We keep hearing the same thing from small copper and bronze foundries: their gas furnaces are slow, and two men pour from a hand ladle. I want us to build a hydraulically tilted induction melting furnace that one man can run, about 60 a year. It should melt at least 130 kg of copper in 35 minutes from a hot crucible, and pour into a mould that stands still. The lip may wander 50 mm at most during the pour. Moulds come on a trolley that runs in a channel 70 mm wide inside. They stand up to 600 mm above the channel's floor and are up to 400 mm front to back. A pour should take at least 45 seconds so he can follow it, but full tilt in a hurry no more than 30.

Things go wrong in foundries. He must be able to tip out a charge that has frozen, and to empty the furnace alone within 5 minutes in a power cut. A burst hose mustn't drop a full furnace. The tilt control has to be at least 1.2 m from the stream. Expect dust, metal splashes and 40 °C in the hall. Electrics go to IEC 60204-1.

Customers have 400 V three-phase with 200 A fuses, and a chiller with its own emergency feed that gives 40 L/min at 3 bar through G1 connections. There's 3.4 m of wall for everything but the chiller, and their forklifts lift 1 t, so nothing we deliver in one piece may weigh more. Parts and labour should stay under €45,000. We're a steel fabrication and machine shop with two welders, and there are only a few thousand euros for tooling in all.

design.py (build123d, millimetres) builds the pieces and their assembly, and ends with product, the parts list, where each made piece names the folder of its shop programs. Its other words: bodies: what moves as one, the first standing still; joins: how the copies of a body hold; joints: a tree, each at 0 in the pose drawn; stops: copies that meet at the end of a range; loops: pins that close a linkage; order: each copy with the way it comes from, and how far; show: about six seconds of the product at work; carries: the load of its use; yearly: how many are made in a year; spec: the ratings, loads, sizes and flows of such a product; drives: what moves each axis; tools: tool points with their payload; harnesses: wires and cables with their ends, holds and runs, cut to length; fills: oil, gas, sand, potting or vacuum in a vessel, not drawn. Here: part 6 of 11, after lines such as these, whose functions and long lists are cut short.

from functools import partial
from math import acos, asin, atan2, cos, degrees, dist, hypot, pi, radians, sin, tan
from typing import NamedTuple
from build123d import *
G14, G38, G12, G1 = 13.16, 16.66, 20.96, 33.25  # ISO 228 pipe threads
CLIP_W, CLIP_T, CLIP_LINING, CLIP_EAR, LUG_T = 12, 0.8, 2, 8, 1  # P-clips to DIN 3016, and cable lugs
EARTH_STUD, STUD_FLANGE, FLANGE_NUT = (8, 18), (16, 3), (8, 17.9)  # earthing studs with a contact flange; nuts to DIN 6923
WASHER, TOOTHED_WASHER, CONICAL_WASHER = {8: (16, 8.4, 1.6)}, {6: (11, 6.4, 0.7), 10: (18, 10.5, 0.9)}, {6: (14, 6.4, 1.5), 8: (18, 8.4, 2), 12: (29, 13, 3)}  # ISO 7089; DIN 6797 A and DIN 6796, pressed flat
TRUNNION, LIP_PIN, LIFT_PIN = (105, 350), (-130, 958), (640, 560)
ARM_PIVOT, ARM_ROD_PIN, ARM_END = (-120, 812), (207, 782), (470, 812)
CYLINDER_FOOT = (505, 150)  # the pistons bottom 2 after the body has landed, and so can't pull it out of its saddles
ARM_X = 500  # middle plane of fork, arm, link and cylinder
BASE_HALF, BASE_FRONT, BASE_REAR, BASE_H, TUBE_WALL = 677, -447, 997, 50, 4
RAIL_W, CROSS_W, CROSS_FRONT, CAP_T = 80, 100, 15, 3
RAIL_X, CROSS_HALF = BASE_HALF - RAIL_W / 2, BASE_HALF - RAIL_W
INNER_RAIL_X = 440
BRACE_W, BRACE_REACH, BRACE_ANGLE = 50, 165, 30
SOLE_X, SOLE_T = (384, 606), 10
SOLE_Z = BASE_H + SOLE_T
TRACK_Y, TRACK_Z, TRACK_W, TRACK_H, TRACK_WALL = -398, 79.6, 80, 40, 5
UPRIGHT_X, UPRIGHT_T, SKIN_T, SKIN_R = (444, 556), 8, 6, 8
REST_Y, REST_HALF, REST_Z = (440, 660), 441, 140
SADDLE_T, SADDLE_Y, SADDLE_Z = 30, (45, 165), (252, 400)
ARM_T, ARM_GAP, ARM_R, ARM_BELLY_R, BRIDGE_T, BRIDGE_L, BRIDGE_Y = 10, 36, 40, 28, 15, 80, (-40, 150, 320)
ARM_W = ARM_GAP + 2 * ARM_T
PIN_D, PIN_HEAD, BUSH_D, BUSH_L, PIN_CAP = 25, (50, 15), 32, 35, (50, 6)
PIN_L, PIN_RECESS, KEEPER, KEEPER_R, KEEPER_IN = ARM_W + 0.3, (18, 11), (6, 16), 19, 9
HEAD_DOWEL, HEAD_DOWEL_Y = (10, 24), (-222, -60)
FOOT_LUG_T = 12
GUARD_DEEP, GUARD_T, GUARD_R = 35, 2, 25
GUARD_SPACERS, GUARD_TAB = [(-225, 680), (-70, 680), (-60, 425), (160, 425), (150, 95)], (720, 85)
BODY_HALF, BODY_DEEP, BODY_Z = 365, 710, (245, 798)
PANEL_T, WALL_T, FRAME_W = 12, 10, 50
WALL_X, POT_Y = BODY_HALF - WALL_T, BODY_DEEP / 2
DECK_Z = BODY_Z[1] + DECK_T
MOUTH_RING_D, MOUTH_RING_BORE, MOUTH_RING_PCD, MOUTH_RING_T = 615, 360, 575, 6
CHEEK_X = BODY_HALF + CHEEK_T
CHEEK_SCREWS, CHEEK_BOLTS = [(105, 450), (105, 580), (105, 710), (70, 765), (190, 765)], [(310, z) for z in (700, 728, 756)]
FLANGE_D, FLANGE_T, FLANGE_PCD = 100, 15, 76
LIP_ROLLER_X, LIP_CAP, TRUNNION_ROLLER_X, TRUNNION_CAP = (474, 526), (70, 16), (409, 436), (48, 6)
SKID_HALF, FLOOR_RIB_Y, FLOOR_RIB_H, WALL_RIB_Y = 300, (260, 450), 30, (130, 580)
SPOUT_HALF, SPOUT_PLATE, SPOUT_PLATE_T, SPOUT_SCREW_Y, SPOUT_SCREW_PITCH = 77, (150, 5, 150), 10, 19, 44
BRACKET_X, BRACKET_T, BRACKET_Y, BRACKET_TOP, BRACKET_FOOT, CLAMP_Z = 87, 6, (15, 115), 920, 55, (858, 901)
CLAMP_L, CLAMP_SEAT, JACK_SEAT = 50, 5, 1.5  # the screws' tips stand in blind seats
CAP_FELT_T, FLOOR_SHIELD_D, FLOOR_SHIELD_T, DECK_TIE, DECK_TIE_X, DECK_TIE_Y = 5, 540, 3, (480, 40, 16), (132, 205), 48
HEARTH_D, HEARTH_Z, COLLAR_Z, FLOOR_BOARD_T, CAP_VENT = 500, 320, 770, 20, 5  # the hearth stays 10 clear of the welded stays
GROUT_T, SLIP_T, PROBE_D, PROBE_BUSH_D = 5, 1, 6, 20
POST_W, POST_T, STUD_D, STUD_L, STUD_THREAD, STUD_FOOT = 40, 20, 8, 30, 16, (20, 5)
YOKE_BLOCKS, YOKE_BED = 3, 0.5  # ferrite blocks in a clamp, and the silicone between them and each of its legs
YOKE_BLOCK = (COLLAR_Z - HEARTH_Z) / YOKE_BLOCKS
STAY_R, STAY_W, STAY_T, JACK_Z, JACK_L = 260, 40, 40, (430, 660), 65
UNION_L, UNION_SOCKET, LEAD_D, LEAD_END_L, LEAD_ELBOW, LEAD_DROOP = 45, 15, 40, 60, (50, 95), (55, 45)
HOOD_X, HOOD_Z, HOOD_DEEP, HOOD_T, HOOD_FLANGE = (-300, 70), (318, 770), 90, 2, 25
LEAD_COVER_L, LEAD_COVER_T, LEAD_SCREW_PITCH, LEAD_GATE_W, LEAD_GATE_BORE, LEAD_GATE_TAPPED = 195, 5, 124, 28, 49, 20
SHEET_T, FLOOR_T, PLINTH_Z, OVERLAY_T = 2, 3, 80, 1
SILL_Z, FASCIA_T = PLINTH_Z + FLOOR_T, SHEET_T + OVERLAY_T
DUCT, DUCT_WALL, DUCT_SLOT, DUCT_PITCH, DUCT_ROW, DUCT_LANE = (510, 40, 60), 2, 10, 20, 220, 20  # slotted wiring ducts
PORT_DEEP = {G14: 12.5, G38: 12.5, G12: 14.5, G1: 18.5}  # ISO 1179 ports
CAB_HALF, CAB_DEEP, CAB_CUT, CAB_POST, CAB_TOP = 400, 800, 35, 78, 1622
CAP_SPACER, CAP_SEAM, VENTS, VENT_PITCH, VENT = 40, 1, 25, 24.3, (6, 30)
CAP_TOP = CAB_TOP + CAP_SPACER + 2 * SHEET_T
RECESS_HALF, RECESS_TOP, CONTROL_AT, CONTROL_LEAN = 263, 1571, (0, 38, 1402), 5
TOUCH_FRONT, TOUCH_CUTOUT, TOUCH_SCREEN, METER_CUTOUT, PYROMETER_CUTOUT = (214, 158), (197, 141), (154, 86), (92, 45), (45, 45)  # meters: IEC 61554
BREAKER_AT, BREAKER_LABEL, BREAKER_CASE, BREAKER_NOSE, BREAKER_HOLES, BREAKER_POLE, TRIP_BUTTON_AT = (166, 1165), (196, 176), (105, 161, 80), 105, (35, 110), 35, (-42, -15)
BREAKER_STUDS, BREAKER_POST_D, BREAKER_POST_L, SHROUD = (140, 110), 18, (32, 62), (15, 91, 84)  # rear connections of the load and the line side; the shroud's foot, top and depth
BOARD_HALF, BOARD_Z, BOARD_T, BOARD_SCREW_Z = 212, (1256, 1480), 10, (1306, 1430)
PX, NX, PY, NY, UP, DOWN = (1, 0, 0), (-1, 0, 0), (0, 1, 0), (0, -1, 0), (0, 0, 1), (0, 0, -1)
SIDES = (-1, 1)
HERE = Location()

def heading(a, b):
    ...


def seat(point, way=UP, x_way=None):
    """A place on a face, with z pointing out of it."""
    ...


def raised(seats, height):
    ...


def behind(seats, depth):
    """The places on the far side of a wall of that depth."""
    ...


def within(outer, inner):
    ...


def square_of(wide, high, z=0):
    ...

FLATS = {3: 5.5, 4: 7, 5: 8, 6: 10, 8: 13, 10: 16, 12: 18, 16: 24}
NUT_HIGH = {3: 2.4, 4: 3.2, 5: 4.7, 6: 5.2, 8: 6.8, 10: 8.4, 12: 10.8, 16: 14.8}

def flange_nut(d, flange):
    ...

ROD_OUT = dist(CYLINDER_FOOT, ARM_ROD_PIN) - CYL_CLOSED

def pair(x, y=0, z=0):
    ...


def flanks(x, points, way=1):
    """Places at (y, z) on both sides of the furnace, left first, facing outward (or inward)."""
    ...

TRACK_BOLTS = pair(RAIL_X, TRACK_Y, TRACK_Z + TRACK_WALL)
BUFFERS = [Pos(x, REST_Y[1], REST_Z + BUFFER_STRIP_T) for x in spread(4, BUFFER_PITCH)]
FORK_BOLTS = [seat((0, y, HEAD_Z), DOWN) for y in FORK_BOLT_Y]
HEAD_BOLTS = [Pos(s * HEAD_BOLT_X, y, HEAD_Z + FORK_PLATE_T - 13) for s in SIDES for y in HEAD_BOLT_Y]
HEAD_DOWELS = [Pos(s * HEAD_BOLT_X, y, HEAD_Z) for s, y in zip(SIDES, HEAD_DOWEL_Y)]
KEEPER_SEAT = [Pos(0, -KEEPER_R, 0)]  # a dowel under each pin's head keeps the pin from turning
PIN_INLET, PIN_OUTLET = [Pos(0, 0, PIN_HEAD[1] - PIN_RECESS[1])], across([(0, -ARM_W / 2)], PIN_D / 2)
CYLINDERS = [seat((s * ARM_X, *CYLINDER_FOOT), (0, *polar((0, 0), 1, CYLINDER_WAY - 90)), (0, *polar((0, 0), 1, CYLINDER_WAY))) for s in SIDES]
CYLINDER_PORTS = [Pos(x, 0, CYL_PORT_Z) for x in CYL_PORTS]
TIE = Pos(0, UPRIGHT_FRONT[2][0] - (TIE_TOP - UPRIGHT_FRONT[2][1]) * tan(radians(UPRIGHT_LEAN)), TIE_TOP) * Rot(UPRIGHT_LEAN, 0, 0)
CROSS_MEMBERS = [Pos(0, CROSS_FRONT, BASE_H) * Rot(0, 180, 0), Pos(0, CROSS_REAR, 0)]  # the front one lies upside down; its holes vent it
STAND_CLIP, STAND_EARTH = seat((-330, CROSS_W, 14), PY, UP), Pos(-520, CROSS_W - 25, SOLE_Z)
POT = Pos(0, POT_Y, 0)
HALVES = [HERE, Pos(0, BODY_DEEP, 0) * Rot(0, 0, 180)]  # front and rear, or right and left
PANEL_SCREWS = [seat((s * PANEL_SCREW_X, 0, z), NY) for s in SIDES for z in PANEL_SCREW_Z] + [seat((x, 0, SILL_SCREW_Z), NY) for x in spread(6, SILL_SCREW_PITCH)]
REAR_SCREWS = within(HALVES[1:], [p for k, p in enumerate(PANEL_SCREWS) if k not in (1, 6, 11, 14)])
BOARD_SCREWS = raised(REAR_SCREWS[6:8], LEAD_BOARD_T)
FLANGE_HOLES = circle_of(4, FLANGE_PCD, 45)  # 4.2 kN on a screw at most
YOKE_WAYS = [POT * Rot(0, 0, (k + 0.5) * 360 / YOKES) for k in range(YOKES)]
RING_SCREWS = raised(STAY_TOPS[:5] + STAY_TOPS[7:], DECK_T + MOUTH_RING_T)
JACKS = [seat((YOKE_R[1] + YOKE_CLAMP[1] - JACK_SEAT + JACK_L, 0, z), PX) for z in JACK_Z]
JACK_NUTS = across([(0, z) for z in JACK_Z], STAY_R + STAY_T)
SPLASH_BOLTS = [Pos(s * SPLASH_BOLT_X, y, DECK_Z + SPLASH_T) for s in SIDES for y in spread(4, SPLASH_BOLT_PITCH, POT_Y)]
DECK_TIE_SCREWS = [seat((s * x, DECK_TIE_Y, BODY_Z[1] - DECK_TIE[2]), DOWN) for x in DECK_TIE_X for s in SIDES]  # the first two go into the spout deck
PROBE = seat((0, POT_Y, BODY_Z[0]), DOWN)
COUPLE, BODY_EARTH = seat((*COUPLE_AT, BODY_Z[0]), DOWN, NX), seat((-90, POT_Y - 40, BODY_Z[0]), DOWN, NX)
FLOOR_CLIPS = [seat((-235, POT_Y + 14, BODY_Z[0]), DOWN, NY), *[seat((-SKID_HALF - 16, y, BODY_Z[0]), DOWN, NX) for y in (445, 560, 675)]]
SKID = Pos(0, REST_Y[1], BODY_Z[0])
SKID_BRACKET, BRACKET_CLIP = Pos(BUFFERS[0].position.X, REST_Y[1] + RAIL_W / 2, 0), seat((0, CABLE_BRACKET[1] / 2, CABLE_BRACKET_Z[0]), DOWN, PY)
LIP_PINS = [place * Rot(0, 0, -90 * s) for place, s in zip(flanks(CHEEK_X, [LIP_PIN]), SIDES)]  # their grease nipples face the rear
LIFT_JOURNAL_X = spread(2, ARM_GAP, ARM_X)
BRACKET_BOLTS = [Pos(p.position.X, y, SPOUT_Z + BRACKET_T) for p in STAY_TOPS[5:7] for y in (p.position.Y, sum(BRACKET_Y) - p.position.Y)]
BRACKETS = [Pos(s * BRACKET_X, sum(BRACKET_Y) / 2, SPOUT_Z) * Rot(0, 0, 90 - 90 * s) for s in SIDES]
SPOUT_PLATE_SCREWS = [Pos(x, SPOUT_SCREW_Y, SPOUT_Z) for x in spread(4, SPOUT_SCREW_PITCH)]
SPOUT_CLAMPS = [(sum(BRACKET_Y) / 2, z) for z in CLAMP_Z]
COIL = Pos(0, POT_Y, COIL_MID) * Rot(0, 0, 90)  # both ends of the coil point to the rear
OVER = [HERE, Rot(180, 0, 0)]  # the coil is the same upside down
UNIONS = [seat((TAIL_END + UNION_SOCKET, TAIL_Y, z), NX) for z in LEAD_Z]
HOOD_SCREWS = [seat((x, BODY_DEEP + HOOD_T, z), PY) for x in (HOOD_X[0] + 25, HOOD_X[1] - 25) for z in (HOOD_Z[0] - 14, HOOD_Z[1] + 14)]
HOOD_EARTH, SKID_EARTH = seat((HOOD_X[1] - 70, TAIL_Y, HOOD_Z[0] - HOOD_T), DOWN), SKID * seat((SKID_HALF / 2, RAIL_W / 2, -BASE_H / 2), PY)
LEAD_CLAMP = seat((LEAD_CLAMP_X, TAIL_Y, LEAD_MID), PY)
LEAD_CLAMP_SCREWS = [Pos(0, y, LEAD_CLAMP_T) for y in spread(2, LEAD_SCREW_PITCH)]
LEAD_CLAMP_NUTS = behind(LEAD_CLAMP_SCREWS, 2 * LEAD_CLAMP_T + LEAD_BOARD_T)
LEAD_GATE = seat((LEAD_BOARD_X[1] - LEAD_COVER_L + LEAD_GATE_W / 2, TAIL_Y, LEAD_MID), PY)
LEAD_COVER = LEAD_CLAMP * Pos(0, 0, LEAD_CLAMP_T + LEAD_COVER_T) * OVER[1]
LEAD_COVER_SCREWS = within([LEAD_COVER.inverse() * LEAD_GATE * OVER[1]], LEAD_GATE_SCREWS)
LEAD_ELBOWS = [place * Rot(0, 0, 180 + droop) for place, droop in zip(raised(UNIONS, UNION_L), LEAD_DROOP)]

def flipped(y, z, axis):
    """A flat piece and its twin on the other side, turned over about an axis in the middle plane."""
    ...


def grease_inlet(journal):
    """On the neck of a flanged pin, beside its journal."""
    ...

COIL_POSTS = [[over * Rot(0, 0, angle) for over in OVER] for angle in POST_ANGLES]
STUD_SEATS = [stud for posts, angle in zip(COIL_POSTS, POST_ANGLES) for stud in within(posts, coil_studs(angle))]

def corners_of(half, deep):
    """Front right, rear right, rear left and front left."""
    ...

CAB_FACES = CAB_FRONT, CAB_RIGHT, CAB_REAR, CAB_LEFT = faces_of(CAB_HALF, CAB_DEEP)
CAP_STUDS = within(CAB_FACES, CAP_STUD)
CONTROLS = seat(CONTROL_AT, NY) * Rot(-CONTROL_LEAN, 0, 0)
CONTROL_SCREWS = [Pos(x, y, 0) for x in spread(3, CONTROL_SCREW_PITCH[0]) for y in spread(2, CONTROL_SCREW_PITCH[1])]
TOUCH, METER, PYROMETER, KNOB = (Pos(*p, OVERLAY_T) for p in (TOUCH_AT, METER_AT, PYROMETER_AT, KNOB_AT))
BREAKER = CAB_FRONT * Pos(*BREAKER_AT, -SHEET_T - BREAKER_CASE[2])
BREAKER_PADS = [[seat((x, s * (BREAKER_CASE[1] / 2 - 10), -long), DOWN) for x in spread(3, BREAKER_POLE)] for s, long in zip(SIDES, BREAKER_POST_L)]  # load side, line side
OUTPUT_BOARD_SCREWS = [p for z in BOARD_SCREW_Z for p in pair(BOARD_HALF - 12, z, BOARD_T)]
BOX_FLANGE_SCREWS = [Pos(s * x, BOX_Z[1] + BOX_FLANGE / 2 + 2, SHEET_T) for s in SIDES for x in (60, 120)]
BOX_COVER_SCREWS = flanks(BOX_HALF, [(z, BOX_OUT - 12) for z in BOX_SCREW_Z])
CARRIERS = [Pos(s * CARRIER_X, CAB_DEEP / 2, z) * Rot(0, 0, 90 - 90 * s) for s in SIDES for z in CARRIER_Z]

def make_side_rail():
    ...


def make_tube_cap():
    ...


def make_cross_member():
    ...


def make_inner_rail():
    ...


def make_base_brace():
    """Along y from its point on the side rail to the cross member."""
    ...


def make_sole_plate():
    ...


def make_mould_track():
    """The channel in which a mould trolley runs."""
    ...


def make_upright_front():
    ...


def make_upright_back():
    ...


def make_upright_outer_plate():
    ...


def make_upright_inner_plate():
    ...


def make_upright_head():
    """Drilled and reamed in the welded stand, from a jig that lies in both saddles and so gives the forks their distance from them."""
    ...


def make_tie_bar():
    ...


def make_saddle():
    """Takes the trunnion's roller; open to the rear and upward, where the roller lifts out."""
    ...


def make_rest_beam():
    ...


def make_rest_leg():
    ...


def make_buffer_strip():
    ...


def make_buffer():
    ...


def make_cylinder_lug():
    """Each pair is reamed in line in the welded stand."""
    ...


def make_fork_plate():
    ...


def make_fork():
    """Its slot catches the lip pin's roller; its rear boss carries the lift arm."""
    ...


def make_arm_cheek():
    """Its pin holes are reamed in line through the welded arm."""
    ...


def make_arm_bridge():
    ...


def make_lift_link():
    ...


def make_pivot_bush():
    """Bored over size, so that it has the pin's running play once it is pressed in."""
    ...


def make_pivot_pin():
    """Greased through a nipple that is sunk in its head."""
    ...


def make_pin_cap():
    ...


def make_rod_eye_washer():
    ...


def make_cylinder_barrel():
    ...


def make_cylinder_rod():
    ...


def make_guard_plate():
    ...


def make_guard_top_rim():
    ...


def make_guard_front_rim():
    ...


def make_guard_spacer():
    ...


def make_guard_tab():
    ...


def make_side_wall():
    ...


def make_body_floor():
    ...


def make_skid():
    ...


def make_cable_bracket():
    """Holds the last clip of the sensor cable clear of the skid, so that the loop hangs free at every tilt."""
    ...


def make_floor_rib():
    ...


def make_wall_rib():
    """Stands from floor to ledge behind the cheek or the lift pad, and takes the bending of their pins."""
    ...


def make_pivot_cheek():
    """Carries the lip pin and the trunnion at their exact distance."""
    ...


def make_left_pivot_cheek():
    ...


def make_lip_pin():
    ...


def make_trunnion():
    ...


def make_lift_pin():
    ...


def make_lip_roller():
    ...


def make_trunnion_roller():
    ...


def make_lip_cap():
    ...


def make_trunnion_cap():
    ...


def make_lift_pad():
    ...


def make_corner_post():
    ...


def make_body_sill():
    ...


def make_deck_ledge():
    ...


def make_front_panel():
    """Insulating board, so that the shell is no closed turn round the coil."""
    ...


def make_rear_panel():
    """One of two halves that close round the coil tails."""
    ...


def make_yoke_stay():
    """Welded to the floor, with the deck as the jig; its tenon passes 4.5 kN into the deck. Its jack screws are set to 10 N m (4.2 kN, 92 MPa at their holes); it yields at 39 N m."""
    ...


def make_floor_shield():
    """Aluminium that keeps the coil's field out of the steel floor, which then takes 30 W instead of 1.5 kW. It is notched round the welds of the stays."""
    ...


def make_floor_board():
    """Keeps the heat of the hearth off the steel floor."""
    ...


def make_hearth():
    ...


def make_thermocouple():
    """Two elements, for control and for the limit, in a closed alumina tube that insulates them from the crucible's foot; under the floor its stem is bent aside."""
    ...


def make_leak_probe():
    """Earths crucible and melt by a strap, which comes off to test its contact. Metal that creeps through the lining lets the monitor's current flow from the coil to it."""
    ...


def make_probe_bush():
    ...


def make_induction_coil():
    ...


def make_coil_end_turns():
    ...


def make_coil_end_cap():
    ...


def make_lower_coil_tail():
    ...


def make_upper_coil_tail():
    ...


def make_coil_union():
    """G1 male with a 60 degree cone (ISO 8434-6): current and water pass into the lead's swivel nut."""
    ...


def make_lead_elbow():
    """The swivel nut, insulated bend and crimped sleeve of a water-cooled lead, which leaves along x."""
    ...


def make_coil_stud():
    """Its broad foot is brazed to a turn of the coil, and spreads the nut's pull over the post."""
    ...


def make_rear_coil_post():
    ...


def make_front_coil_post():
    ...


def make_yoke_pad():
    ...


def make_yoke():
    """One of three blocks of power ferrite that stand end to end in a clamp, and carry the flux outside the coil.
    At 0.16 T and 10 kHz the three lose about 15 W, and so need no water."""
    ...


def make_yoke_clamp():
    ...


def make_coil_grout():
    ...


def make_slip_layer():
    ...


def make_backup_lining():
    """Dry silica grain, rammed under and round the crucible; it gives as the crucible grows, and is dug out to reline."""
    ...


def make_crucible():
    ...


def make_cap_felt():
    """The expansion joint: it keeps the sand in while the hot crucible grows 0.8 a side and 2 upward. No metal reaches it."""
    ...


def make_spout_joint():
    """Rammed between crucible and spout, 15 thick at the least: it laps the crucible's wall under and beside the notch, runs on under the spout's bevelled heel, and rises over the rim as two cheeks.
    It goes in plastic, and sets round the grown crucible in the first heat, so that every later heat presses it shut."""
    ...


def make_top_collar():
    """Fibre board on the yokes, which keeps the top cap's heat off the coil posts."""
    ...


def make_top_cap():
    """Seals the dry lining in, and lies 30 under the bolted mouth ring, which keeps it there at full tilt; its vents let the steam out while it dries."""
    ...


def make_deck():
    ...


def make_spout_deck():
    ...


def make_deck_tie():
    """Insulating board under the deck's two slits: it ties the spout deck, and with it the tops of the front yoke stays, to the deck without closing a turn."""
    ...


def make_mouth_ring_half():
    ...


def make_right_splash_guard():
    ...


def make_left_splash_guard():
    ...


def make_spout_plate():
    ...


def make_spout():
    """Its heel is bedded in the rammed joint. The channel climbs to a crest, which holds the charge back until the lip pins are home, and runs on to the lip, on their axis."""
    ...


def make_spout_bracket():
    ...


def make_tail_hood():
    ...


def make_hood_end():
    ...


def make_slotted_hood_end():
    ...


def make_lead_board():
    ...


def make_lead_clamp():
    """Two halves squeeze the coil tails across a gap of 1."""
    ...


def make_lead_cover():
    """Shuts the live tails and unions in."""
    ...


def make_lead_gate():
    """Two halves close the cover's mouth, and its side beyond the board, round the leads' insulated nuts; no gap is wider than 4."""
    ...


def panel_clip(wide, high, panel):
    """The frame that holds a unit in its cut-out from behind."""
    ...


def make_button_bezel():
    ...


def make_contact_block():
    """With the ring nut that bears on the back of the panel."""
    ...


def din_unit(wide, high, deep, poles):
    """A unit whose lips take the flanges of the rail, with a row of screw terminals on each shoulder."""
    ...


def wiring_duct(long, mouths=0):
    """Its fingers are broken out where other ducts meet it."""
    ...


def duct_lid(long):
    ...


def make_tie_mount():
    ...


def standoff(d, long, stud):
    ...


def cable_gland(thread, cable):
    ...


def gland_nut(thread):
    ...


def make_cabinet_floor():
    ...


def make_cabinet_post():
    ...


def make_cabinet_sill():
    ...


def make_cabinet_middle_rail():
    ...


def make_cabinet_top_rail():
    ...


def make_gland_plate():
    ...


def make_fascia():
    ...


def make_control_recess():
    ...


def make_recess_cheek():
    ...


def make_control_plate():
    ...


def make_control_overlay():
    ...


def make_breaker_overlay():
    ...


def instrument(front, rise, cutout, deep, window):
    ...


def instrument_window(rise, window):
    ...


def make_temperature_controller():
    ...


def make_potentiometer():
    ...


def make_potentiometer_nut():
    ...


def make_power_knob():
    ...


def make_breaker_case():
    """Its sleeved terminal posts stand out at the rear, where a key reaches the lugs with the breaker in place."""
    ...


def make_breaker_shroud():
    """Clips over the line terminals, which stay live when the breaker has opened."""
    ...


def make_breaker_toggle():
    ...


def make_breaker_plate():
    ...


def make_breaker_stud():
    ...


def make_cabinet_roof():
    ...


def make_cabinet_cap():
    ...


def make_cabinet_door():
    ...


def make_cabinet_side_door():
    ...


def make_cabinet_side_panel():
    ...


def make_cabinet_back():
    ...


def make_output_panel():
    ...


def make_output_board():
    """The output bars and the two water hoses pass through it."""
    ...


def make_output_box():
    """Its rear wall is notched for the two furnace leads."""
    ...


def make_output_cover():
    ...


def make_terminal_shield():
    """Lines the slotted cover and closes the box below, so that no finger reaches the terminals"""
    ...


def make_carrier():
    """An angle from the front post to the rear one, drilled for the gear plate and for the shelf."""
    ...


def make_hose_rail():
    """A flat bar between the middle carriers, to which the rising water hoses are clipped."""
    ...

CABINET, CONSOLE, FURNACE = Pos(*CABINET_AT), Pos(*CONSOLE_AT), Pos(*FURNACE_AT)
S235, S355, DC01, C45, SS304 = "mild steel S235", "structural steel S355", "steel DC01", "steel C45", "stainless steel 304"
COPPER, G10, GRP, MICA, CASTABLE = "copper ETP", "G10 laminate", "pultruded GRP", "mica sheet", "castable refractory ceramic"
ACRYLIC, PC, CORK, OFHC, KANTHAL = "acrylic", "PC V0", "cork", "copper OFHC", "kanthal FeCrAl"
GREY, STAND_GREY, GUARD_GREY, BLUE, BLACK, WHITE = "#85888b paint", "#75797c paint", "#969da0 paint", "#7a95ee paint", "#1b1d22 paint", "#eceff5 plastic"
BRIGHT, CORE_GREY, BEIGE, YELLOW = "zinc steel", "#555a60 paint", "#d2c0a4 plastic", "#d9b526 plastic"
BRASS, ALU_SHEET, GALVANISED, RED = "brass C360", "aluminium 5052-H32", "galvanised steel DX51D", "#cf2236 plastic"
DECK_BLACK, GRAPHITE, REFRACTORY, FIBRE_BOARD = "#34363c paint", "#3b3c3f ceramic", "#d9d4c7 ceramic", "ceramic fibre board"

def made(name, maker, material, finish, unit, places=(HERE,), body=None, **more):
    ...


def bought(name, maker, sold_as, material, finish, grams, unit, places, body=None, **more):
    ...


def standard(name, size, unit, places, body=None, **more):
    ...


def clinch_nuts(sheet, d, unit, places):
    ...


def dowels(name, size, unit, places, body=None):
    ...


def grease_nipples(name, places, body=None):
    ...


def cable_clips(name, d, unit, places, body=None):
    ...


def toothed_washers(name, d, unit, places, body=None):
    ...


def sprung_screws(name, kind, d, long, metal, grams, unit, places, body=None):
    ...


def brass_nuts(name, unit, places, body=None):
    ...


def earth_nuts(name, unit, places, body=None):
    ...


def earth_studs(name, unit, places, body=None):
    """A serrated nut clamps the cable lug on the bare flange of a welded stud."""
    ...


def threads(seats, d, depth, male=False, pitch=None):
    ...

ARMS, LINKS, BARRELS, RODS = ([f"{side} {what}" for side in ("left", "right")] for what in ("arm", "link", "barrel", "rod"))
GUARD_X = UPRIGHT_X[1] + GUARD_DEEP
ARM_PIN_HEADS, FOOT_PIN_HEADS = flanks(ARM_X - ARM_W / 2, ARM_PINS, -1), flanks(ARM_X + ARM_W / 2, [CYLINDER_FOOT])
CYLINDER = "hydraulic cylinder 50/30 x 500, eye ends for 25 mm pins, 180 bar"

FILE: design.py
made("Side rail", make_side_rail, S235, GUARD_GREY, FURNACE, pair(RAIL_X))
made("Rail cap", make_tube_cap, S235, GUARD_GREY, FURNACE, [seat((s * RAIL_X, y, BASE_H / 2), w) for s in SIDES for y, w in ((BASE_FRONT, NY), (BASE_REAR, PY))], folder="tube_cap")
made("Cross member", make_cross_member, S235, STAND_GREY, FURNACE, CROSS_MEMBERS)
made("Inner rail", make_inner_rail, S235, STAND_GREY, FURNACE, pair(INNER_RAIL_X))
made("Base brace", make_base_brace, S235, GUARD_GREY, FURNACE,
     [Pos(s * CROSS_HALF, CROSS_FRONT - BRACE_REACH / tan(radians(BRACE_ANGLE)), BASE_H / 2) * Rot(0, 90 - 90 * s, 0) * Rot(0, 0, BRACE_ANGLE) for s in SIDES])
made("Sole plate", make_sole_plate, S235, STAND_GREY, FURNACE, pair(sum(SOLE_X) / 2))
made("Upright front", make_upright_front, S235, STAND_GREY, FURNACE, pair(ARM_X))
made("Upright back", make_upright_back, S235, STAND_GREY, FURNACE, pair(ARM_X))
made("Upright outer plate", make_upright_outer_plate, S235, STAND_GREY, FURNACE, pair(UPRIGHT_X[1] - UPRIGHT_T / 2))
made("Upright inner plate", make_upright_inner_plate, S235, STAND_GREY, FURNACE, pair(UPRIGHT_X[0] + UPRIGHT_T / 2))
made("Upright head", make_upright_head, S235, STAND_GREY, FURNACE, pair(ARM_X))
made("Tie bar", make_tie_bar, S235, STAND_GREY, FURNACE, [TIE])
made("Saddle", make_saddle, S355, STAND_GREY, FURNACE, pair(UPRIGHT_X[0] - SADDLE_T / 2))
made("Rest beam", make_rest_beam, S235, STAND_GREY, FURNACE, [Pos(0, y, REST_Z) for y in REST_Y])
made("Rest beam cap", make_tube_cap, S235, GUARD_GREY, FURNACE, [p for y in REST_Y for p in flanks(REST_HALF, [(y, REST_Z - BASE_H / 2)])], folder="tube_cap")
made("Rest leg", make_rest_leg, S235, STAND_GREY, FURNACE, [p for y in REST_Y for p in pair(REST_HALF - BASE_H / 2, y, SOLE_Z)])
made("Buffer strip", make_buffer_strip, S235, GUARD_GREY, FURNACE)

bought("Buffer", make_buffer, "polyurethane stop buffer 65 x 45, stud M10", "rubber PU", "#8f8a45 rubber", 200, FURNACE, BUFFERS, threads=threads([HERE], 10, 9, True))
made("Cylinder lug", make_cylinder_lug, S355, STAND_GREY, FURNACE, within(pair(ARM_X, *CYLINDER_FOOT), pair((ARM_W - FOOT_LUG_T) / 2)))
made("Mould track", make_mould_track, S235, GUARD_GREY, FURNACE, [Pos(0, TRACK_Y, TRACK_Z)])
standard("Track bolt", "ISO4017 M16x50", FURNACE, TRACK_BOLTS)
standard("Track nut", "ISO4032 M16", FURNACE, pair(RAIL_X, TRACK_Y, TRACK_Z - NUT_HIGH[16]))
standard("Track weld nut", "ISO4032 M16", FURNACE, pair(RAIL_X, TRACK_Y, BASE_H))
made("Fork plate", make_fork_plate, S235, BRIGHT, FURNACE, pair(ARM_X))
made("Fork", make_fork, C45, BRIGHT, FURNACE, pair(ARM_X))
dowels("Fork plate dowel", HEAD_DOWEL, FURNACE, within(pair(ARM_X), raised(HEAD_DOWELS, -HEAD_DOWEL[1] / 2)))
standard("Fork screw", "ISO10642 M12x40", FURNACE, within(pair(ARM_X), FORK_BOLTS))
standard("Fork plate screw", "ISO4762 M12x35", FURNACE, within(pair(ARM_X), HEAD_BOLTS))
made("Fork bush", make_pivot_bush, "bronze CuSn12", "bronze", FURNACE, flanks(ARM_X, [ARM_PIVOT]), folder="pivot_bush")
made("Arm cheek", make_arm_cheek, S355, BRIGHT, FURNACE, within(pair(ARM_X), pair((ARM_GAP + ARM_T) / 2)), ARMS)
made("Arm bridge", make_arm_bridge, S355, BRIGHT, FURNACE, within(pair(ARM_X), [Pos(0, y, ARM_PIVOT[1] + ARM_R) for y in BRIDGE_Y]), ARMS)
for name, heads, body in (("Arm pin", ARM_PIN_HEADS, ARMS), ("Foot pin", FOOT_PIN_HEADS, "frame")):
    made(name, make_pivot_pin, C45, "chrome", FURNACE, heads, body, folder="pivot_pin")
    dowels(name + " keeper", KEEPER, FURNACE, within(heads, raised(KEEPER_SEAT, KEEPER_IN - KEEPER[1])), body)
    grease_nipples(name + " nipple", within(heads, PIN_INLET), body)
    made(name + " cap", make_pin_cap, S235, BRIGHT, FURNACE, behind(heads, PIN_L), body, folder="pin_cap")
    standard(name + " screw", "ISO4017 M10x20", FURNACE, behind(heads, PIN_L + PIN_CAP[1]), body)
made("Rod eye washer", make_rod_eye_washer, "phosphor bronze", "bronze", FURNACE, within(pair(ARM_X), flanks(ARM_GAP / 2, [ARM_ROD_PIN], -1)), ARMS)
made("Lift link", make_lift_link, S355, STAND_GREY, FURNACE, within(pair(ARM_X, *LIFT_PIN), [Rot(heading(LIFT_PIN, ARM_END), 0, 0)]), LINKS)
made("Link bush", make_pivot_bush, "bronze CuSn12", "bronze", FURNACE, flanks(ARM_X, [LIFT_PIN, ARM_END]), LINKS, folder="pivot_bush")
bought("Cylinder barrel", make_cylinder_barrel, CYLINDER, "steel", "#34373b paint", 5846, FURNACE, CYLINDERS, BARRELS, threads=threads(CYLINDER_PORTS, G38, 12.5))
bought("Cylinder rod", make_cylinder_rod, CYLINDER, "steel, hard chromed", "chrome", 4359, FURNACE, within(CYLINDERS, [Pos(ROD_OUT, 0, 0)]), RODS)
made("Guard plate", make_guard_plate, DC01, GUARD_GREY, FURNACE, pair(GUARD_X - GUARD_T / 2))
made("Guard top rim", make_guard_top_rim, DC01, GUARD_GREY, FURNACE, pair(GUARD_X - (GUARD_DEEP + GUARD_T) / 2))
made("Guard front rim", make_guard_front_rim, DC01, GUARD_GREY, FURNACE, pair(GUARD_X - (GUARD_DEEP + GUARD_T) / 2))
made("Guard spacer", make_guard_spacer, S235, STAND_GREY, FURNACE, flanks(UPRIGHT_X[1], GUARD_SPACERS))
made("Guard tab", make_guard_tab, S235, STAND_GREY, FURNACE, flanks(GUARD_X - GUARD_T, [GUARD_TAB]))
standard("Guard screw", "ISO4762 M8x16", FURNACE, flanks(GUARD_X, [*GUARD_SPACERS, GUARD_TAB]), finish="stainless steel")


# ---------------------------------------------------------------- furnace body
made("Side wall", make_side_wall, S235, BLACK, FURNACE, pair(BODY_HALF - WALL_T / 2), "body")
made("Body floor", make_body_floor, S235, BLACK, FURNACE, body="body")
made("Skid", make_skid, S235, BLACK, FURNACE, [SKID], "body")
made("Cable bracket", make_cable_bracket, S235, BLACK, FURNACE, [SKID_BRACKET], "body")
made("Floor rib", make_floor_rib, S235, BLACK, FURNACE, [Pos(0, y, BODY_Z[0]) for y in FLOOR_RIB_Y], "body")
made("Wall rib", make_wall_rib, S235, BLACK, FURNACE, within(pair(WALL_X - FRAME_W / 2), [Pos(0, y, 0) for y in WALL_RIB_Y]), "body")
made("Left pivot cheek", make_left_pivot_cheek, S355, BRIGHT, FURNACE, pair(CHEEK_X)[:1], "body")
made("Right pivot cheek", make_pivot_cheek, S355, BRIGHT, FURNACE, pair(CHEEK_X)[1:], "body")
standard("Cheek screw", "ISO10642 M10x25", FURNACE, flanks(CHEEK_X, CHEEK_SCREWS), "body")
standard("Cheek bolt", "ISO7380 M10x25", FURNACE, flanks(CHEEK_X, CHEEK_BOLTS), "body", finish="stainless steel")
made("Lip pin", make_lip_pin, C45, "chrome", FURNACE, LIP_PINS, "body")
grease_nipples("Lip pin nipple", within(LIP_PINS, grease_inlet(LIP_ROLLER_X)), "body")
standard("Lip pin screw", "ISO10642 M10x30", FURNACE, within(flanks(BODY_HALF, [LIP_PIN], -1), FLANGE_HOLES), "body", finish="stainless steel")
made("Lip roller", make_lip_roller, "bronze CuAl10", "bronze", FURNACE, flanks(LIP_ROLLER_X[0] + 0.2, [LIP_PIN]), "body")
made("Lip cap", make_lip_cap, C45, "chrome", FURNACE, flanks(LIP_ROLLER_X[1], [LIP_PIN]), "body")
standard("Lip cap screw", "ISO10642 M10x30", FURNACE, flanks(LIP_ROLLER_X[1] + LIP_CAP[1], [LIP_PIN]), "body", finish="stainless steel")
made("Trunnion", make_trunnion, C45, "chrome", FURNACE, flanks(CHEEK_X, [TRUNNION]), "body")
grease_nipples("Trunnion nipple", within(flanks(CHEEK_X, [TRUNNION]), grease_inlet(TRUNNION_ROLLER_X)), "body")
made("Trunnion roller", make_trunnion_roller, "bronze CuAl10", "bronze", FURNACE, flanks(TRUNNION_ROLLER_X[0] + 0.2, [TRUNNION]), "rollers")
made("Trunnion cap", make_trunnion_cap, C45, "chrome", FURNACE, flanks(TRUNNION_ROLLER_X[1], [TRUNNION]), "body")
standard("Trunnion cap screw", "ISO10642 M10x16", FURNACE, flanks(TRUNNION_ROLLER_X[1] + TRUNNION_CAP[1], [TRUNNION]), "body")
made("Lift pad", make_lift_pad, S235, BLACK, FURNACE, flanks(CHEEK_X, [LIFT_PIN]), "body")
made("Lift pin", make_lift_pin, C45, "chrome", FURNACE, flanks(CHEEK_X, [LIFT_PIN]), "body")
grease_nipples("Lift pin nipple", within(flanks(CHEEK_X, [LIFT_PIN]), grease_inlet(LIFT_JOURNAL_X)), "body")
standard("Flange screw", "ISO4762 M10x25", FURNACE, within(flanks(CHEEK_X + FLANGE_T, [TRUNNION, LIFT_PIN]), FLANGE_HOLES), "body", finish="stainless steel")
made("Lift pin cap", make_pin_cap, S235, BRIGHT, FURNACE, flanks(ARM_X + ARM_GAP / 2, [LIFT_PIN]), "body", folder="pin_cap")
standard("Lift pin screw", "ISO4017 M10x20", FURNACE, flanks(ARM_X + ARM_GAP / 2 + PIN_CAP[1], [LIFT_PIN]), "body")
made("Corner post", make_corner_post, S235, BLACK, FURNACE, within(HALVES, flipped(PANEL_T + WALL_T / 2, 0, UP)), "body")
made("Body sill", make_body_sill, S235, BLACK, FURNACE, HALVES, "body")
made("Deck ledge", make_deck_ledge, S235, BLACK, FURNACE, HALVES[::-1], "body")
made("Yoke stay", make_yoke_stay, S355, BLACK, FURNACE, YOKE_WAYS, "body", threads=threads(JACK_NUTS, 12, STAY_T))
made("Floor shield", make_floor_shield, ALU_SHEET, "aluminium", FURNACE, body="body")
made("Floor board", make_floor_board, FIBRE_BOARD, "#eeeae0 ceramic", FURNACE, body="body")
made("Hearth", make_hearth, CASTABLE, REFRACTORY, FURNACE, body="body")
made("Leak probe", make_leak_probe, KANTHAL, "stainless steel", FURNACE, [POT], "body", threads=threads([Pos(0, 0, BODY_Z[0])], PROBE_D, 25, True))
made("Probe bush", make_probe_bush, G10, YELLOW, FURNACE, [PROBE], "body")
standard("Probe nut", "ISO4032 M6", FURNACE, raised([PROBE], 5), "body", finish="stainless steel")
toothed_washers("Probe", 6, FURNACE, raised([PROBE], 5 + NUT_HIGH[6] + LUG_T), "body")
standard("Probe lock nut", "ISO4032 M6", FURNACE, raised([PROBE], 5 + NUT_HIGH[6] + LUG_T + TOOTHED_WASHER[6][2]), "body", finish="stainless steel")
bought("Thermocouple", make_thermocouple, "duplex temperature probe S in a closed alumina tube 8 x 150, G1/4, cable, 1600 C", "alumina and stainless steel", "stainless steel", 85, FURNACE, [COUPLE], "body", threads=threads([HERE], G14, WALL_T, True))
earth_studs("Body earth", FURNACE, [BODY_EARTH, SKID_EARTH], "body")
earth_studs("Stand earth", FURNACE * CROSS_MEMBERS[1], [STAND_EARTH])
cable_clips("Floor clip", 12, FURNACE, [*FLOOR_CLIPS, SKID_BRACKET * BRACKET_CLIP], "body")
cable_clips("Stand clip", 12, FURNACE * CROSS_MEMBERS[1], [STAND_CLIP])
made("Induction coil", make_induction_coil, OFHC, "copper", FURNACE, [COIL], "body")
made("Coil end turns", make_coil_end_turns, OFHC, "copper", FURNACE, within([COIL], OVER), "body")
made("Coil end cap", make_coil_end_cap, OFHC, "copper", FURNACE, within([COIL], OVER), "body")
made("Lower coil tail", make_lower_coil_tail, OFHC, "copper", FURNACE, body="body")
made("Upper coil tail", make_upper_coil_tail, OFHC, "copper", FURNACE, body="body")
made("Coil union", make_coil_union, BRASS, "brass", FURNACE, UNIONS, "body", threads=threads([Pos(0, 0, UNION_L)], G1, 16, True))
bought("Furnace lead end", make_lead_elbow, "insulated 90 degree end of a water-cooled lead 120 mm2, swivel nut G1", "brass", "black rubber", 690, FURNACE, LEAD_ELBOWS, "body", threads=threads([HERE], G1, 14))
made("Coil stud", make_coil_stud, BRASS, "brass", FURNACE * COIL, behind(STUD_SEATS, 0), "body", threads=threads(behind([HERE], STUD_L), STUD_D, STUD_THREAD, True))
made("Rear coil post", make_rear_coil_post, G10, YELLOW, FURNACE * COIL, COIL_POSTS[0], "body")
made("Front coil post", make_front_coil_post, G10, YELLOW, FURNACE * COIL, COIL_POSTS[1], "body")
brass_nuts("Coil nut", FURNACE * COIL, raised(STUD_SEATS, POST_T), "body")
made("Yoke pad", make_yoke_pad, MICA, "#b9a77c plastic", FURNACE, YOKE_WAYS, "body")
made("Yoke", make_yoke, "ceramic ferrite MnZn", GRAPHITE, FURNACE, within(YOKE_WAYS, [Pos(0, 0, HEARTH_Z + k * YOKE_BLOCK) for k in range(YOKE_BLOCKS)]), "body")
made("Yoke clamp", make_yoke_clamp, SS304, "stainless steel", FURNACE, YOKE_WAYS, "body")
standard("Yoke jack screw", f"ISO4017 M12x{JACK_L}", FURNACE, within(YOKE_WAYS, JACKS), "body", finish="stainless steel")
standard("Yoke lock nut", "ISO4032 M12", FURNACE, within(YOKE_WAYS, JACK_NUTS), "body", finish="stainless steel")
made("Coil grout", make_coil_grout, "cement", REFRACTORY, FURNACE, raised([POT], HEARTH_Z), "body")  # calcium aluminate with fine alumina, good for 1600 C
made("Slip layer", make_slip_layer, MICA, "#b9a77c plastic", FURNACE, raised([POT], HEARTH_Z), "body")  # phlogopite, good for 900 C
made("Backup lining", make_backup_lining, "quartz sand", "#cbbf9f ceramic", FURNACE, [POT], "body")
bought("Crucible", make_crucible, "glazed graphite crucible 320 x 440 with pouring notch, induction grade of 12 microohm m, for 150 kg of copper", "graphite", GRAPHITE, 21000, FURNACE, [POT], "body")
bought("Cap felt", make_cap_felt, f"ceramic fibre felt strip, {CAP_FELT_T} thick, 1400 C", "ceramic fibre felt", REFRACTORY, 35, FURNACE, [POT], "body")
made("Top collar", make_top_collar, FIBRE_BOARD, "#eeeae0 ceramic", FURNACE, raised([POT], COLLAR_Z), "body")
made("Top cap", make_top_cap, CASTABLE, "#77756f ceramic", FURNACE, [POT], "body")
made("Front panel", make_front_panel, G10, BEIGE, FURNACE, body="body")
made("Rear panel", make_rear_panel, G10, BEIGE, FURNACE, flipped(BODY_DEEP - PANEL_T / 2, 0, UP)[::-1], "body")
standard("Panel screw", "ISO7380 M8x20", FURNACE, PANEL_SCREWS + REAR_SCREWS[:6] + REAR_SCREWS[8:], "body", finish="stainless steel")
made("Deck", make_deck, SS304, DECK_BLACK, FURNACE, body="body")
made("Spout deck", make_spout_deck, SS304, DECK_BLACK, FURNACE, body="body")
made("Deck tie", make_deck_tie, G10, YELLOW, FURNACE, body="body")
standard("Deck tie screw", "ISO10642 M10x25", FURNACE, DECK_TIE_SCREWS, "body")
made("Mouth ring half", make_mouth_ring_half, SS304, "stainless steel", FURNACE, flipped(0, DECK_Z + MOUTH_RING_T / 2, PY), "body")
standard("Mouth ring screw", "ISO7380 M8x30", FURNACE, RING_SCREWS, "body", finish="stainless steel")
made("Left splash guard", make_left_splash_guard, S235, BLACK, FURNACE, body="body")
made("Right splash guard", make_right_splash_guard, S235, BLACK, FURNACE, body="body")
standard("Deck bolt", "ISO4762 M10x25", FURNACE, SPLASH_BOLTS, "body", finish="stainless steel")
made("Spout plate", make_spout_plate, MICA, BEIGE, FURNACE, body="body")
made("Spout", make_spout, "graphite", GRAPHITE, FURNACE, body="body")
made("Spout joint", make_spout_joint, "cement", GRAPHITE, FURNACE, body="body")  # phosphate-bonded ramming mix of alumina and silicon carbide
made("Spout bracket", make_spout_bracket, SS304, "stainless steel", FURNACE, BRACKETS, "body")
standard("Spout bracket bolt", "ISO4017 M8x40", FURNACE, BRACKET_BOLTS[::2], "body", finish="brass")
standard("Spout deck bolt", "ISO4017 M8x25", FURNACE, BRACKET_BOLTS[1::2], "body", finish="brass")
standard("Spout plate screw", "ISO10642 M10x25", FURNACE, SPOUT_PLATE_SCREWS, "body")
standard("Spout weld nut", "ISO4032 M10", FURNACE, flanks(BRACKET_X, SPOUT_CLAMPS, -1), "body", finish="stainless steel")
standard("Spout lock nut", "ISO4032 M10", FURNACE, flanks(BRACKET_X + BRACKET_T, SPOUT_CLAMPS), "body", finish="stainless steel")
standard("Spout clamp screw", f"ISO4017 M10x{CLAMP_L}", FURNACE, flanks(SPOUT_HALF - CLAMP_SEAT + CLAMP_L, SPOUT_CLAMPS), "body", finish="stainless steel")
made("Lead board", make_lead_board, G10, YELLOW, FURNACE, body="body")
standard("Lead board screw", "ISO7380 M8x40", FURNACE, BOARD_SCREWS, "body", finish="stainless steel")
made("Lead clamp", make_lead_clamp, G10, YELLOW, FURNACE, within([LEAD_CLAMP], OVER[::-1]), "body")
made("Lead cover", make_lead_cover, GRP, YELLOW, FURNACE, [LEAD_COVER], "body")
made("Lead gate", make_lead_gate, G10, YELLOW, FURNACE, within([LEAD_GATE], OVER), "body")
standard("Lead gate screw", "ISO7380 M5x16", FURNACE * LEAD_COVER, LEAD_COVER_SCREWS, "body", finish="stainless steel")
sprung_screws("Lead clamp screw", "ISO4762", 8, 110, "stainless steel", 50, FURNACE * LEAD_CLAMP, raised(LEAD_CLAMP_SCREWS, LEAD_COVER_T), "body")
bought("Lead clamp nut", partial(flange_nut, *FLANGE_NUT), "self-locking flange nut M8, DIN 6927", "stainless steel", "stainless steel", 8, FURNACE * LEAD_CLAMP, LEAD_CLAMP_NUTS, "body",
       threads=threads([Pos(0, 0, 8)], 8, 8))
made("Tail hood", make_tail_hood, ALU_SHEET, BLACK, FURNACE, body="body")
made("Hood end", make_hood_end, ALU_SHEET, BLACK, FURNACE, [Pos(HOOD_X[1], 0, 0)], "body")
made("Slotted hood end", make_slotted_hood_end, ALU_SHEET, BLACK, FURNACE, [Pos(HOOD_X[0] + HOOD_T, 0, 0)], "body")
standard("Hood screw", "ISO7380 M5x10", FURNACE, HOOD_SCREWS, "body", finish="stainless steel")
standard("Hood earth bolt", "ISO4017 M8x20", FURNACE, behind([HOOD_EARTH], HOOD_T), "body")
earth_nuts("Hood earth", FURNACE, [HOOD_EARTH, HOOD_EARTH * Pos(0, 0, FLANGE_NUT[0] + LUG_T)], "body")


# ---------------------------------------------------------------- kinds of bought parts that both enclosures have
DOOR_NAMES = [f"{unit} {where} door" for unit in ("cabinet", "console") for where in ("front", "right", "left")]
LATCH_NAMES = [name.replace("door", "latch") for name in DOOR_NAMES]
CONTACTOR = "contactor 3-pole 9 A with 1 NO, coil 24 V DC", (45, 58, 80, 6), 330
TERMINAL_ROW, EARTH_ROW = ("row of 11 rail terminals and an earth terminal, 2.5 mm2", (62, 48, 48, 12), 100), ("pair of earth terminals 4 mm2", (12, 48, 48, 2), 40)


def spacer(name, d, long, unit, places):
    stud = d + 2
    bought(name, partial(standoff, d, long, stud), f"hexagon spacer M{d} x {long}, male and female", "zinc steel", BRIGHT, round(0.0068 * FLATS[d] ** 2 * long), unit, places,
           threads=threads([HERE], d, stud, True) + threads([Pos(0, 0, long)], d, 2.5 * d))


def fitting(name, maker, sold_as, thread, metal, grams, unit, places, body=None):
    bought(name, maker, sold_as, metal, metal, grams, unit, places, body, threads=threads([HERE], thread, PORT_DEEP[thread] - 1, True))


def clipped(name, sold_as, size, grams, rail, *xs):
    bought(name, partial(din_unit, *size), sold_as + ", with rail clip", "pc v0", "light grey plastic", grams, rail, [Pos(x, 0, 0) for x in xs])


def ducting(name, ducts, plate):
    for kind, long, mouths, places in (("duct", DUCT[0], 0, ducts.rungs()), ("riser duct", ducts.high(), ducts.rows, ducts.uprights())):
        sold_as = f"slotted wiring duct {DUCT[1]} x {DUCT[2]} with lid, {long} long"
        bought(f"{name} {kind}", partial(wiring_duct, long, mouths), sold_as, "pvc", "grey plastic", round(0.29 * long), plate, places)
        bought(f"{name} {kind} lid", partial(duct_lid, long), sold_as, "pvc", "grey plastic", round(0.12 * long), plate, places)
    standard(name + " duct screw", "ISO7380 M5x10", plate, ducts.screws(), finish="stainless steel")


def tie_mounts(name, unit, mounts, body=None):
    bought(name, make_tie_mount, "self-adhesive cable tie mount 20 x 20", "pa66", WHITE, 1.2, unit, list(mounts.values()), body)


def gland(name, thread, cable, wall, unit, places, body=None):
    sold_as = f"cable gland M{thread} x 1.5 with lock nut"
    bought(name, partial(cable_gland, thread, cable), sold_as, "pa6", "light grey plastic", round(thread ** 2 / 36), unit, places, body, threads=threads([HERE], thread, 10, True, 1.5))
    bought(name + " nut", partial(gland_nut, thread), sold_as, "pa6", "light grey plastic", round(thread ** 2 / 250), unit, behind(places, wall), body, threads=threads([Pos(0, 0, 6)], thread, 6, False, 1.5))


def push_button(name, sold_as, cap, colour, seats, bodies):
    """A 22 mm operator; each seat is its place and the thickness of the panel there."""
    places = [place for place, _ in seats]
    bought(name + " bezel", make_button_bezel, sold_as, "pa66", "#3d4046 plastic", 12, HERE, places, threads=threads([HERE], 22, 16, True, 1.5))
    bought(name, cap, sold_as, "pc", colour, 5, HERE, places, bodies)
    bought(name + " block", make_contact_block, sold_as, "pa66", "grey plastic", 33, HERE, [place * Pos(0, 0, -wall) for place, wall in seats], threads=threads([HERE], 22, 15, False, 1.5))


# ---------------------------------------------------------------- power cabinet
made("Cabinet floor", make_cabinet_floor, DC01, GREY, CABINET)
made("Cabinet post", make_cabinet_post, DC01, GREY, CABINET, corners_of(CAB_HALF, CAB_DEEP))
made("Cabinet sill", make_cabinet_sill, DC01, GREY, CABINET, [CAB_FRONT, CAB_RIGHT, CAB_LEFT])
made("Gland plate", make_gland_plate, DC01, GREY, CABINET, [CAB_REAR])
made("Cabinet middle rail", make_cabinet_middle_rail, DC01, GREY, CABINET, [CAB_RIGHT, CAB_LEFT])
made("Cabinet top rail", make_cabinet_top_rail, DC01, GREY, CABINET, CAB_FACES[1:])
made("Fascia", make_fascia, DC01, GREY, CABINET, [CAB_FRONT])
made("Control recess", make_control_recess, DC01, GREY, CABINET)

clinch_nuts("Control recess", 4, CABINET * CONTROLS, behind(CONTROL_SCREWS, 2 * SHEET_T))
made("Recess cheek", make_recess_cheek, DC01, GREY, CABINET, pair(RECESS_HALF + SHEET_T / 2))
made("Carrier", make_carrier, S235, GREY, CABINET, CARRIERS)
made("Hose rail", make_hose_rail, S235, GREY, CABINET)
made("Cabinet roof", make_cabinet_roof, DC01, BLACK, CABINET)
made("Cabinet cap", make_cabinet_cap, DC01, GREY, CABINET)
clinch_nuts("Roof", 5, CABINET, behind(CAP_STUDS, SHEET_T))
spacer("Cap spacer", 5, CAP_SPACER, CABINET, raised(CAP_STUDS, SHEET_T))
standard("Cap screw", "ISO7380 M5x10", CABINET, raised(CAP_STUDS, CAP_TOP - CAB_TOP))
made("Cabinet door", make_cabinet_door, DC01, BLUE, CABINET, [CAB_FRONT], DOOR_NAMES[0])
made("Cabinet side door", make_cabinet_side_door, DC01, BLUE, CABINET, [CAB_RIGHT, CAB_LEFT], DOOR_NAMES[1:3])
made("Cabinet side panel", make_cabinet_side_panel, DC01, BLUE, CABINET, [CAB_LEFT])
made("Cabinet back", make_cabinet_back, DC01, BLUE, CABINET, [CAB_REAR])
made("Output panel", make_output_panel, DC01, BLUE, CABINET, [CAB_RIGHT])
clinch_nuts("Output panel", 5, CABINET * CAB_RIGHT, behind(OUTPUT_BOARD_SCREWS, BOARD_T + SHEET_T) + behind(BOX_FLANGE_SCREWS, 2 * SHEET_T))
made("Output board", make_output_board, G10, "#e3ae45 plastic", CABINET, [CAB_RIGHT])
standard("Output board screw", "ISO7380 M5x16", CABINET * CAB_RIGHT, OUTPUT_BOARD_SCREWS, finish="stainless steel")
made("Output box", make_output_box, ALU_SHEET, BLACK, CABINET, [CAB_RIGHT])
standard("Output box screw", "ISO7380 M5x10", CABINET * CAB_RIGHT, BOX_FLANGE_SCREWS, finish="stainless steel")
made("Output cover", make_output_cover, ALU_SHEET, BLACK, CABINET, [CAB_RIGHT])
clinch_nuts("Output cover", 4, CABINET * CAB_RIGHT, behind(BOX_COVER_SCREWS, 2 * SHEET_T))
made("Terminal shield", make_terminal_shield, PC, "black plastic", CABINET, [CAB_RIGHT])
standard("Output cover screw", "ISO7380 M4x8", CABINET * CAB_RIGHT, BOX_COVER_SCREWS, finish="stainless steel")

TOUCH_PANEL, AMMETER, THERMOSTAT = "touch panel 7 inch, cut-out 197 x 141, 24 V 6 W", "digital panel ammeter 96 x 48, 24 V 2 W", "panel temperature controller 48 x 48, 24 V 3 W"
POWER_POT, MAIN_BREAKER = "wire-wound potentiometer 10 kilohm 2 W, with knob", "moulded-case breaker 3-pole 250 A 36 kA, rear connected, with shroud, voltage taps and undervoltage release 24 V"
made("Control plate", make_control_plate, DC01, GREY, CABINET, [CONTROLS])
made("Control overlay", make_control_overlay, ACRYLIC, WHITE, CABINET, [CONTROLS])
standard("Control plate screw", "ISO7380 M4x8", CABINET * CONTROLS, CONTROL_SCREWS, finish="stainless steel")
bought("Touch panel", partial(instrument, TOUCH_FRONT, 6, TOUCH_CUTOUT, 39, TOUCH_SCREEN), TOUCH_PANEL, "pc-abs v0", "#4a4e52 plastic", 720, CABINET * CONTROLS, [TOUCH])
bought("Touch screen", partial(instrument_window, 6, TOUCH_SCREEN), TOUCH_PANEL, "glass", "#6f7470 plastic", 53, CABINET * CONTROLS, [TOUCH])
bought("Touch panel clip", partial(panel_clip, *TOUCH_CUTOUT, FASCIA_T), TOUCH_PANEL, "pa66", "black plastic", 27, CABINET * CONTROLS, [TOUCH])
bought("Ammeter", partial(instrument, (96, 48), 8, METER_CUTOUT, 80, (82, 24)), AMMETER, "abs", "black plastic", 190, CABINET * CONTROLS, [METER])
bought("Ammeter window", partial(instrument_window, 8, (82, 24)), AMMETER, "acrylic", "#35282a plastic", 2, CABINET * CONTROLS, [METER])
bought("Ammeter clip", partial(panel_clip, *METER_CUTOUT, FASCIA_T), AMMETER, "abs", "grey plastic", 9, CABINET * CONTROLS, [METER])
bought("Temperature controller", make_temperature_controller, THERMOSTAT, "abs", "#55575a plastic", 110, CABINET * CONTROLS, [PYROMETER])
bought("Temperature window", partial(instrument_window, 11, (40, 26)), THERMOSTAT, "acrylic", "#85898c plastic", 1, CABINET * CONTROLS, [PYROMETER])
bought("Temperature clip", partial(panel_clip, *PYROMETER_CUTOUT, FASCIA_T), THERMOSTAT, "abs", "grey plastic", 6, CABINET * CONTROLS, [PYROMETER])
bought("Potentiometer", make_potentiometer, POWER_POT, "pa66 and brass", "blue plastic", 25, CABINET * CONTROLS, [KNOB], threads=threads([Pos(0, 0, 5)], 10, 8, True, 0.75))
bought("Potentiometer nut", make_potentiometer_nut, POWER_POT, "brass", "nickel", 1.4, CABINET * CONTROLS, [KNOB], threads=threads([Pos(0, 0, 2.5)], 10, 2.5, False, 0.75))
bought("Power knob", make_power_knob, POWER_POT, "bakelite", "#3a3c42 plastic", 8, CABINET * CONTROLS, [KNOB], "power knob")
made("Breaker overlay", make_breaker_overlay, ACRYLIC, WHITE, CABINET * CAB_FRONT, [Pos(*BREAKER_AT)])
made("Breaker stud", make_breaker_stud, S235, GREY, CABINET * BREAKER, square_of(*BREAKER_STUDS))
made("Breaker plate", make_breaker_plate, GALVANISED, BRIGHT, CABINET, [BREAKER])
bought("Breaker", make_breaker_case, MAIN_BREAKER, "BMC", "#5b5e6b plastic", 1370, CABINET, [BREAKER], threads=threads(behind(square_of(*BREAKER_HOLES), 0), 5, 12) + threads(sum(BREAKER_PADS, []), 8, 18))
bought("Breaker toggle", make_breaker_toggle, MAIN_BREAKER, "pa66", RED, 12, CABINET, [BREAKER], "breaker")
bought("Breaker shroud", make_breaker_shroud, MAIN_BREAKER, "pc v0", "#5b5e6b plastic", 90, CABINET, [BREAKER])
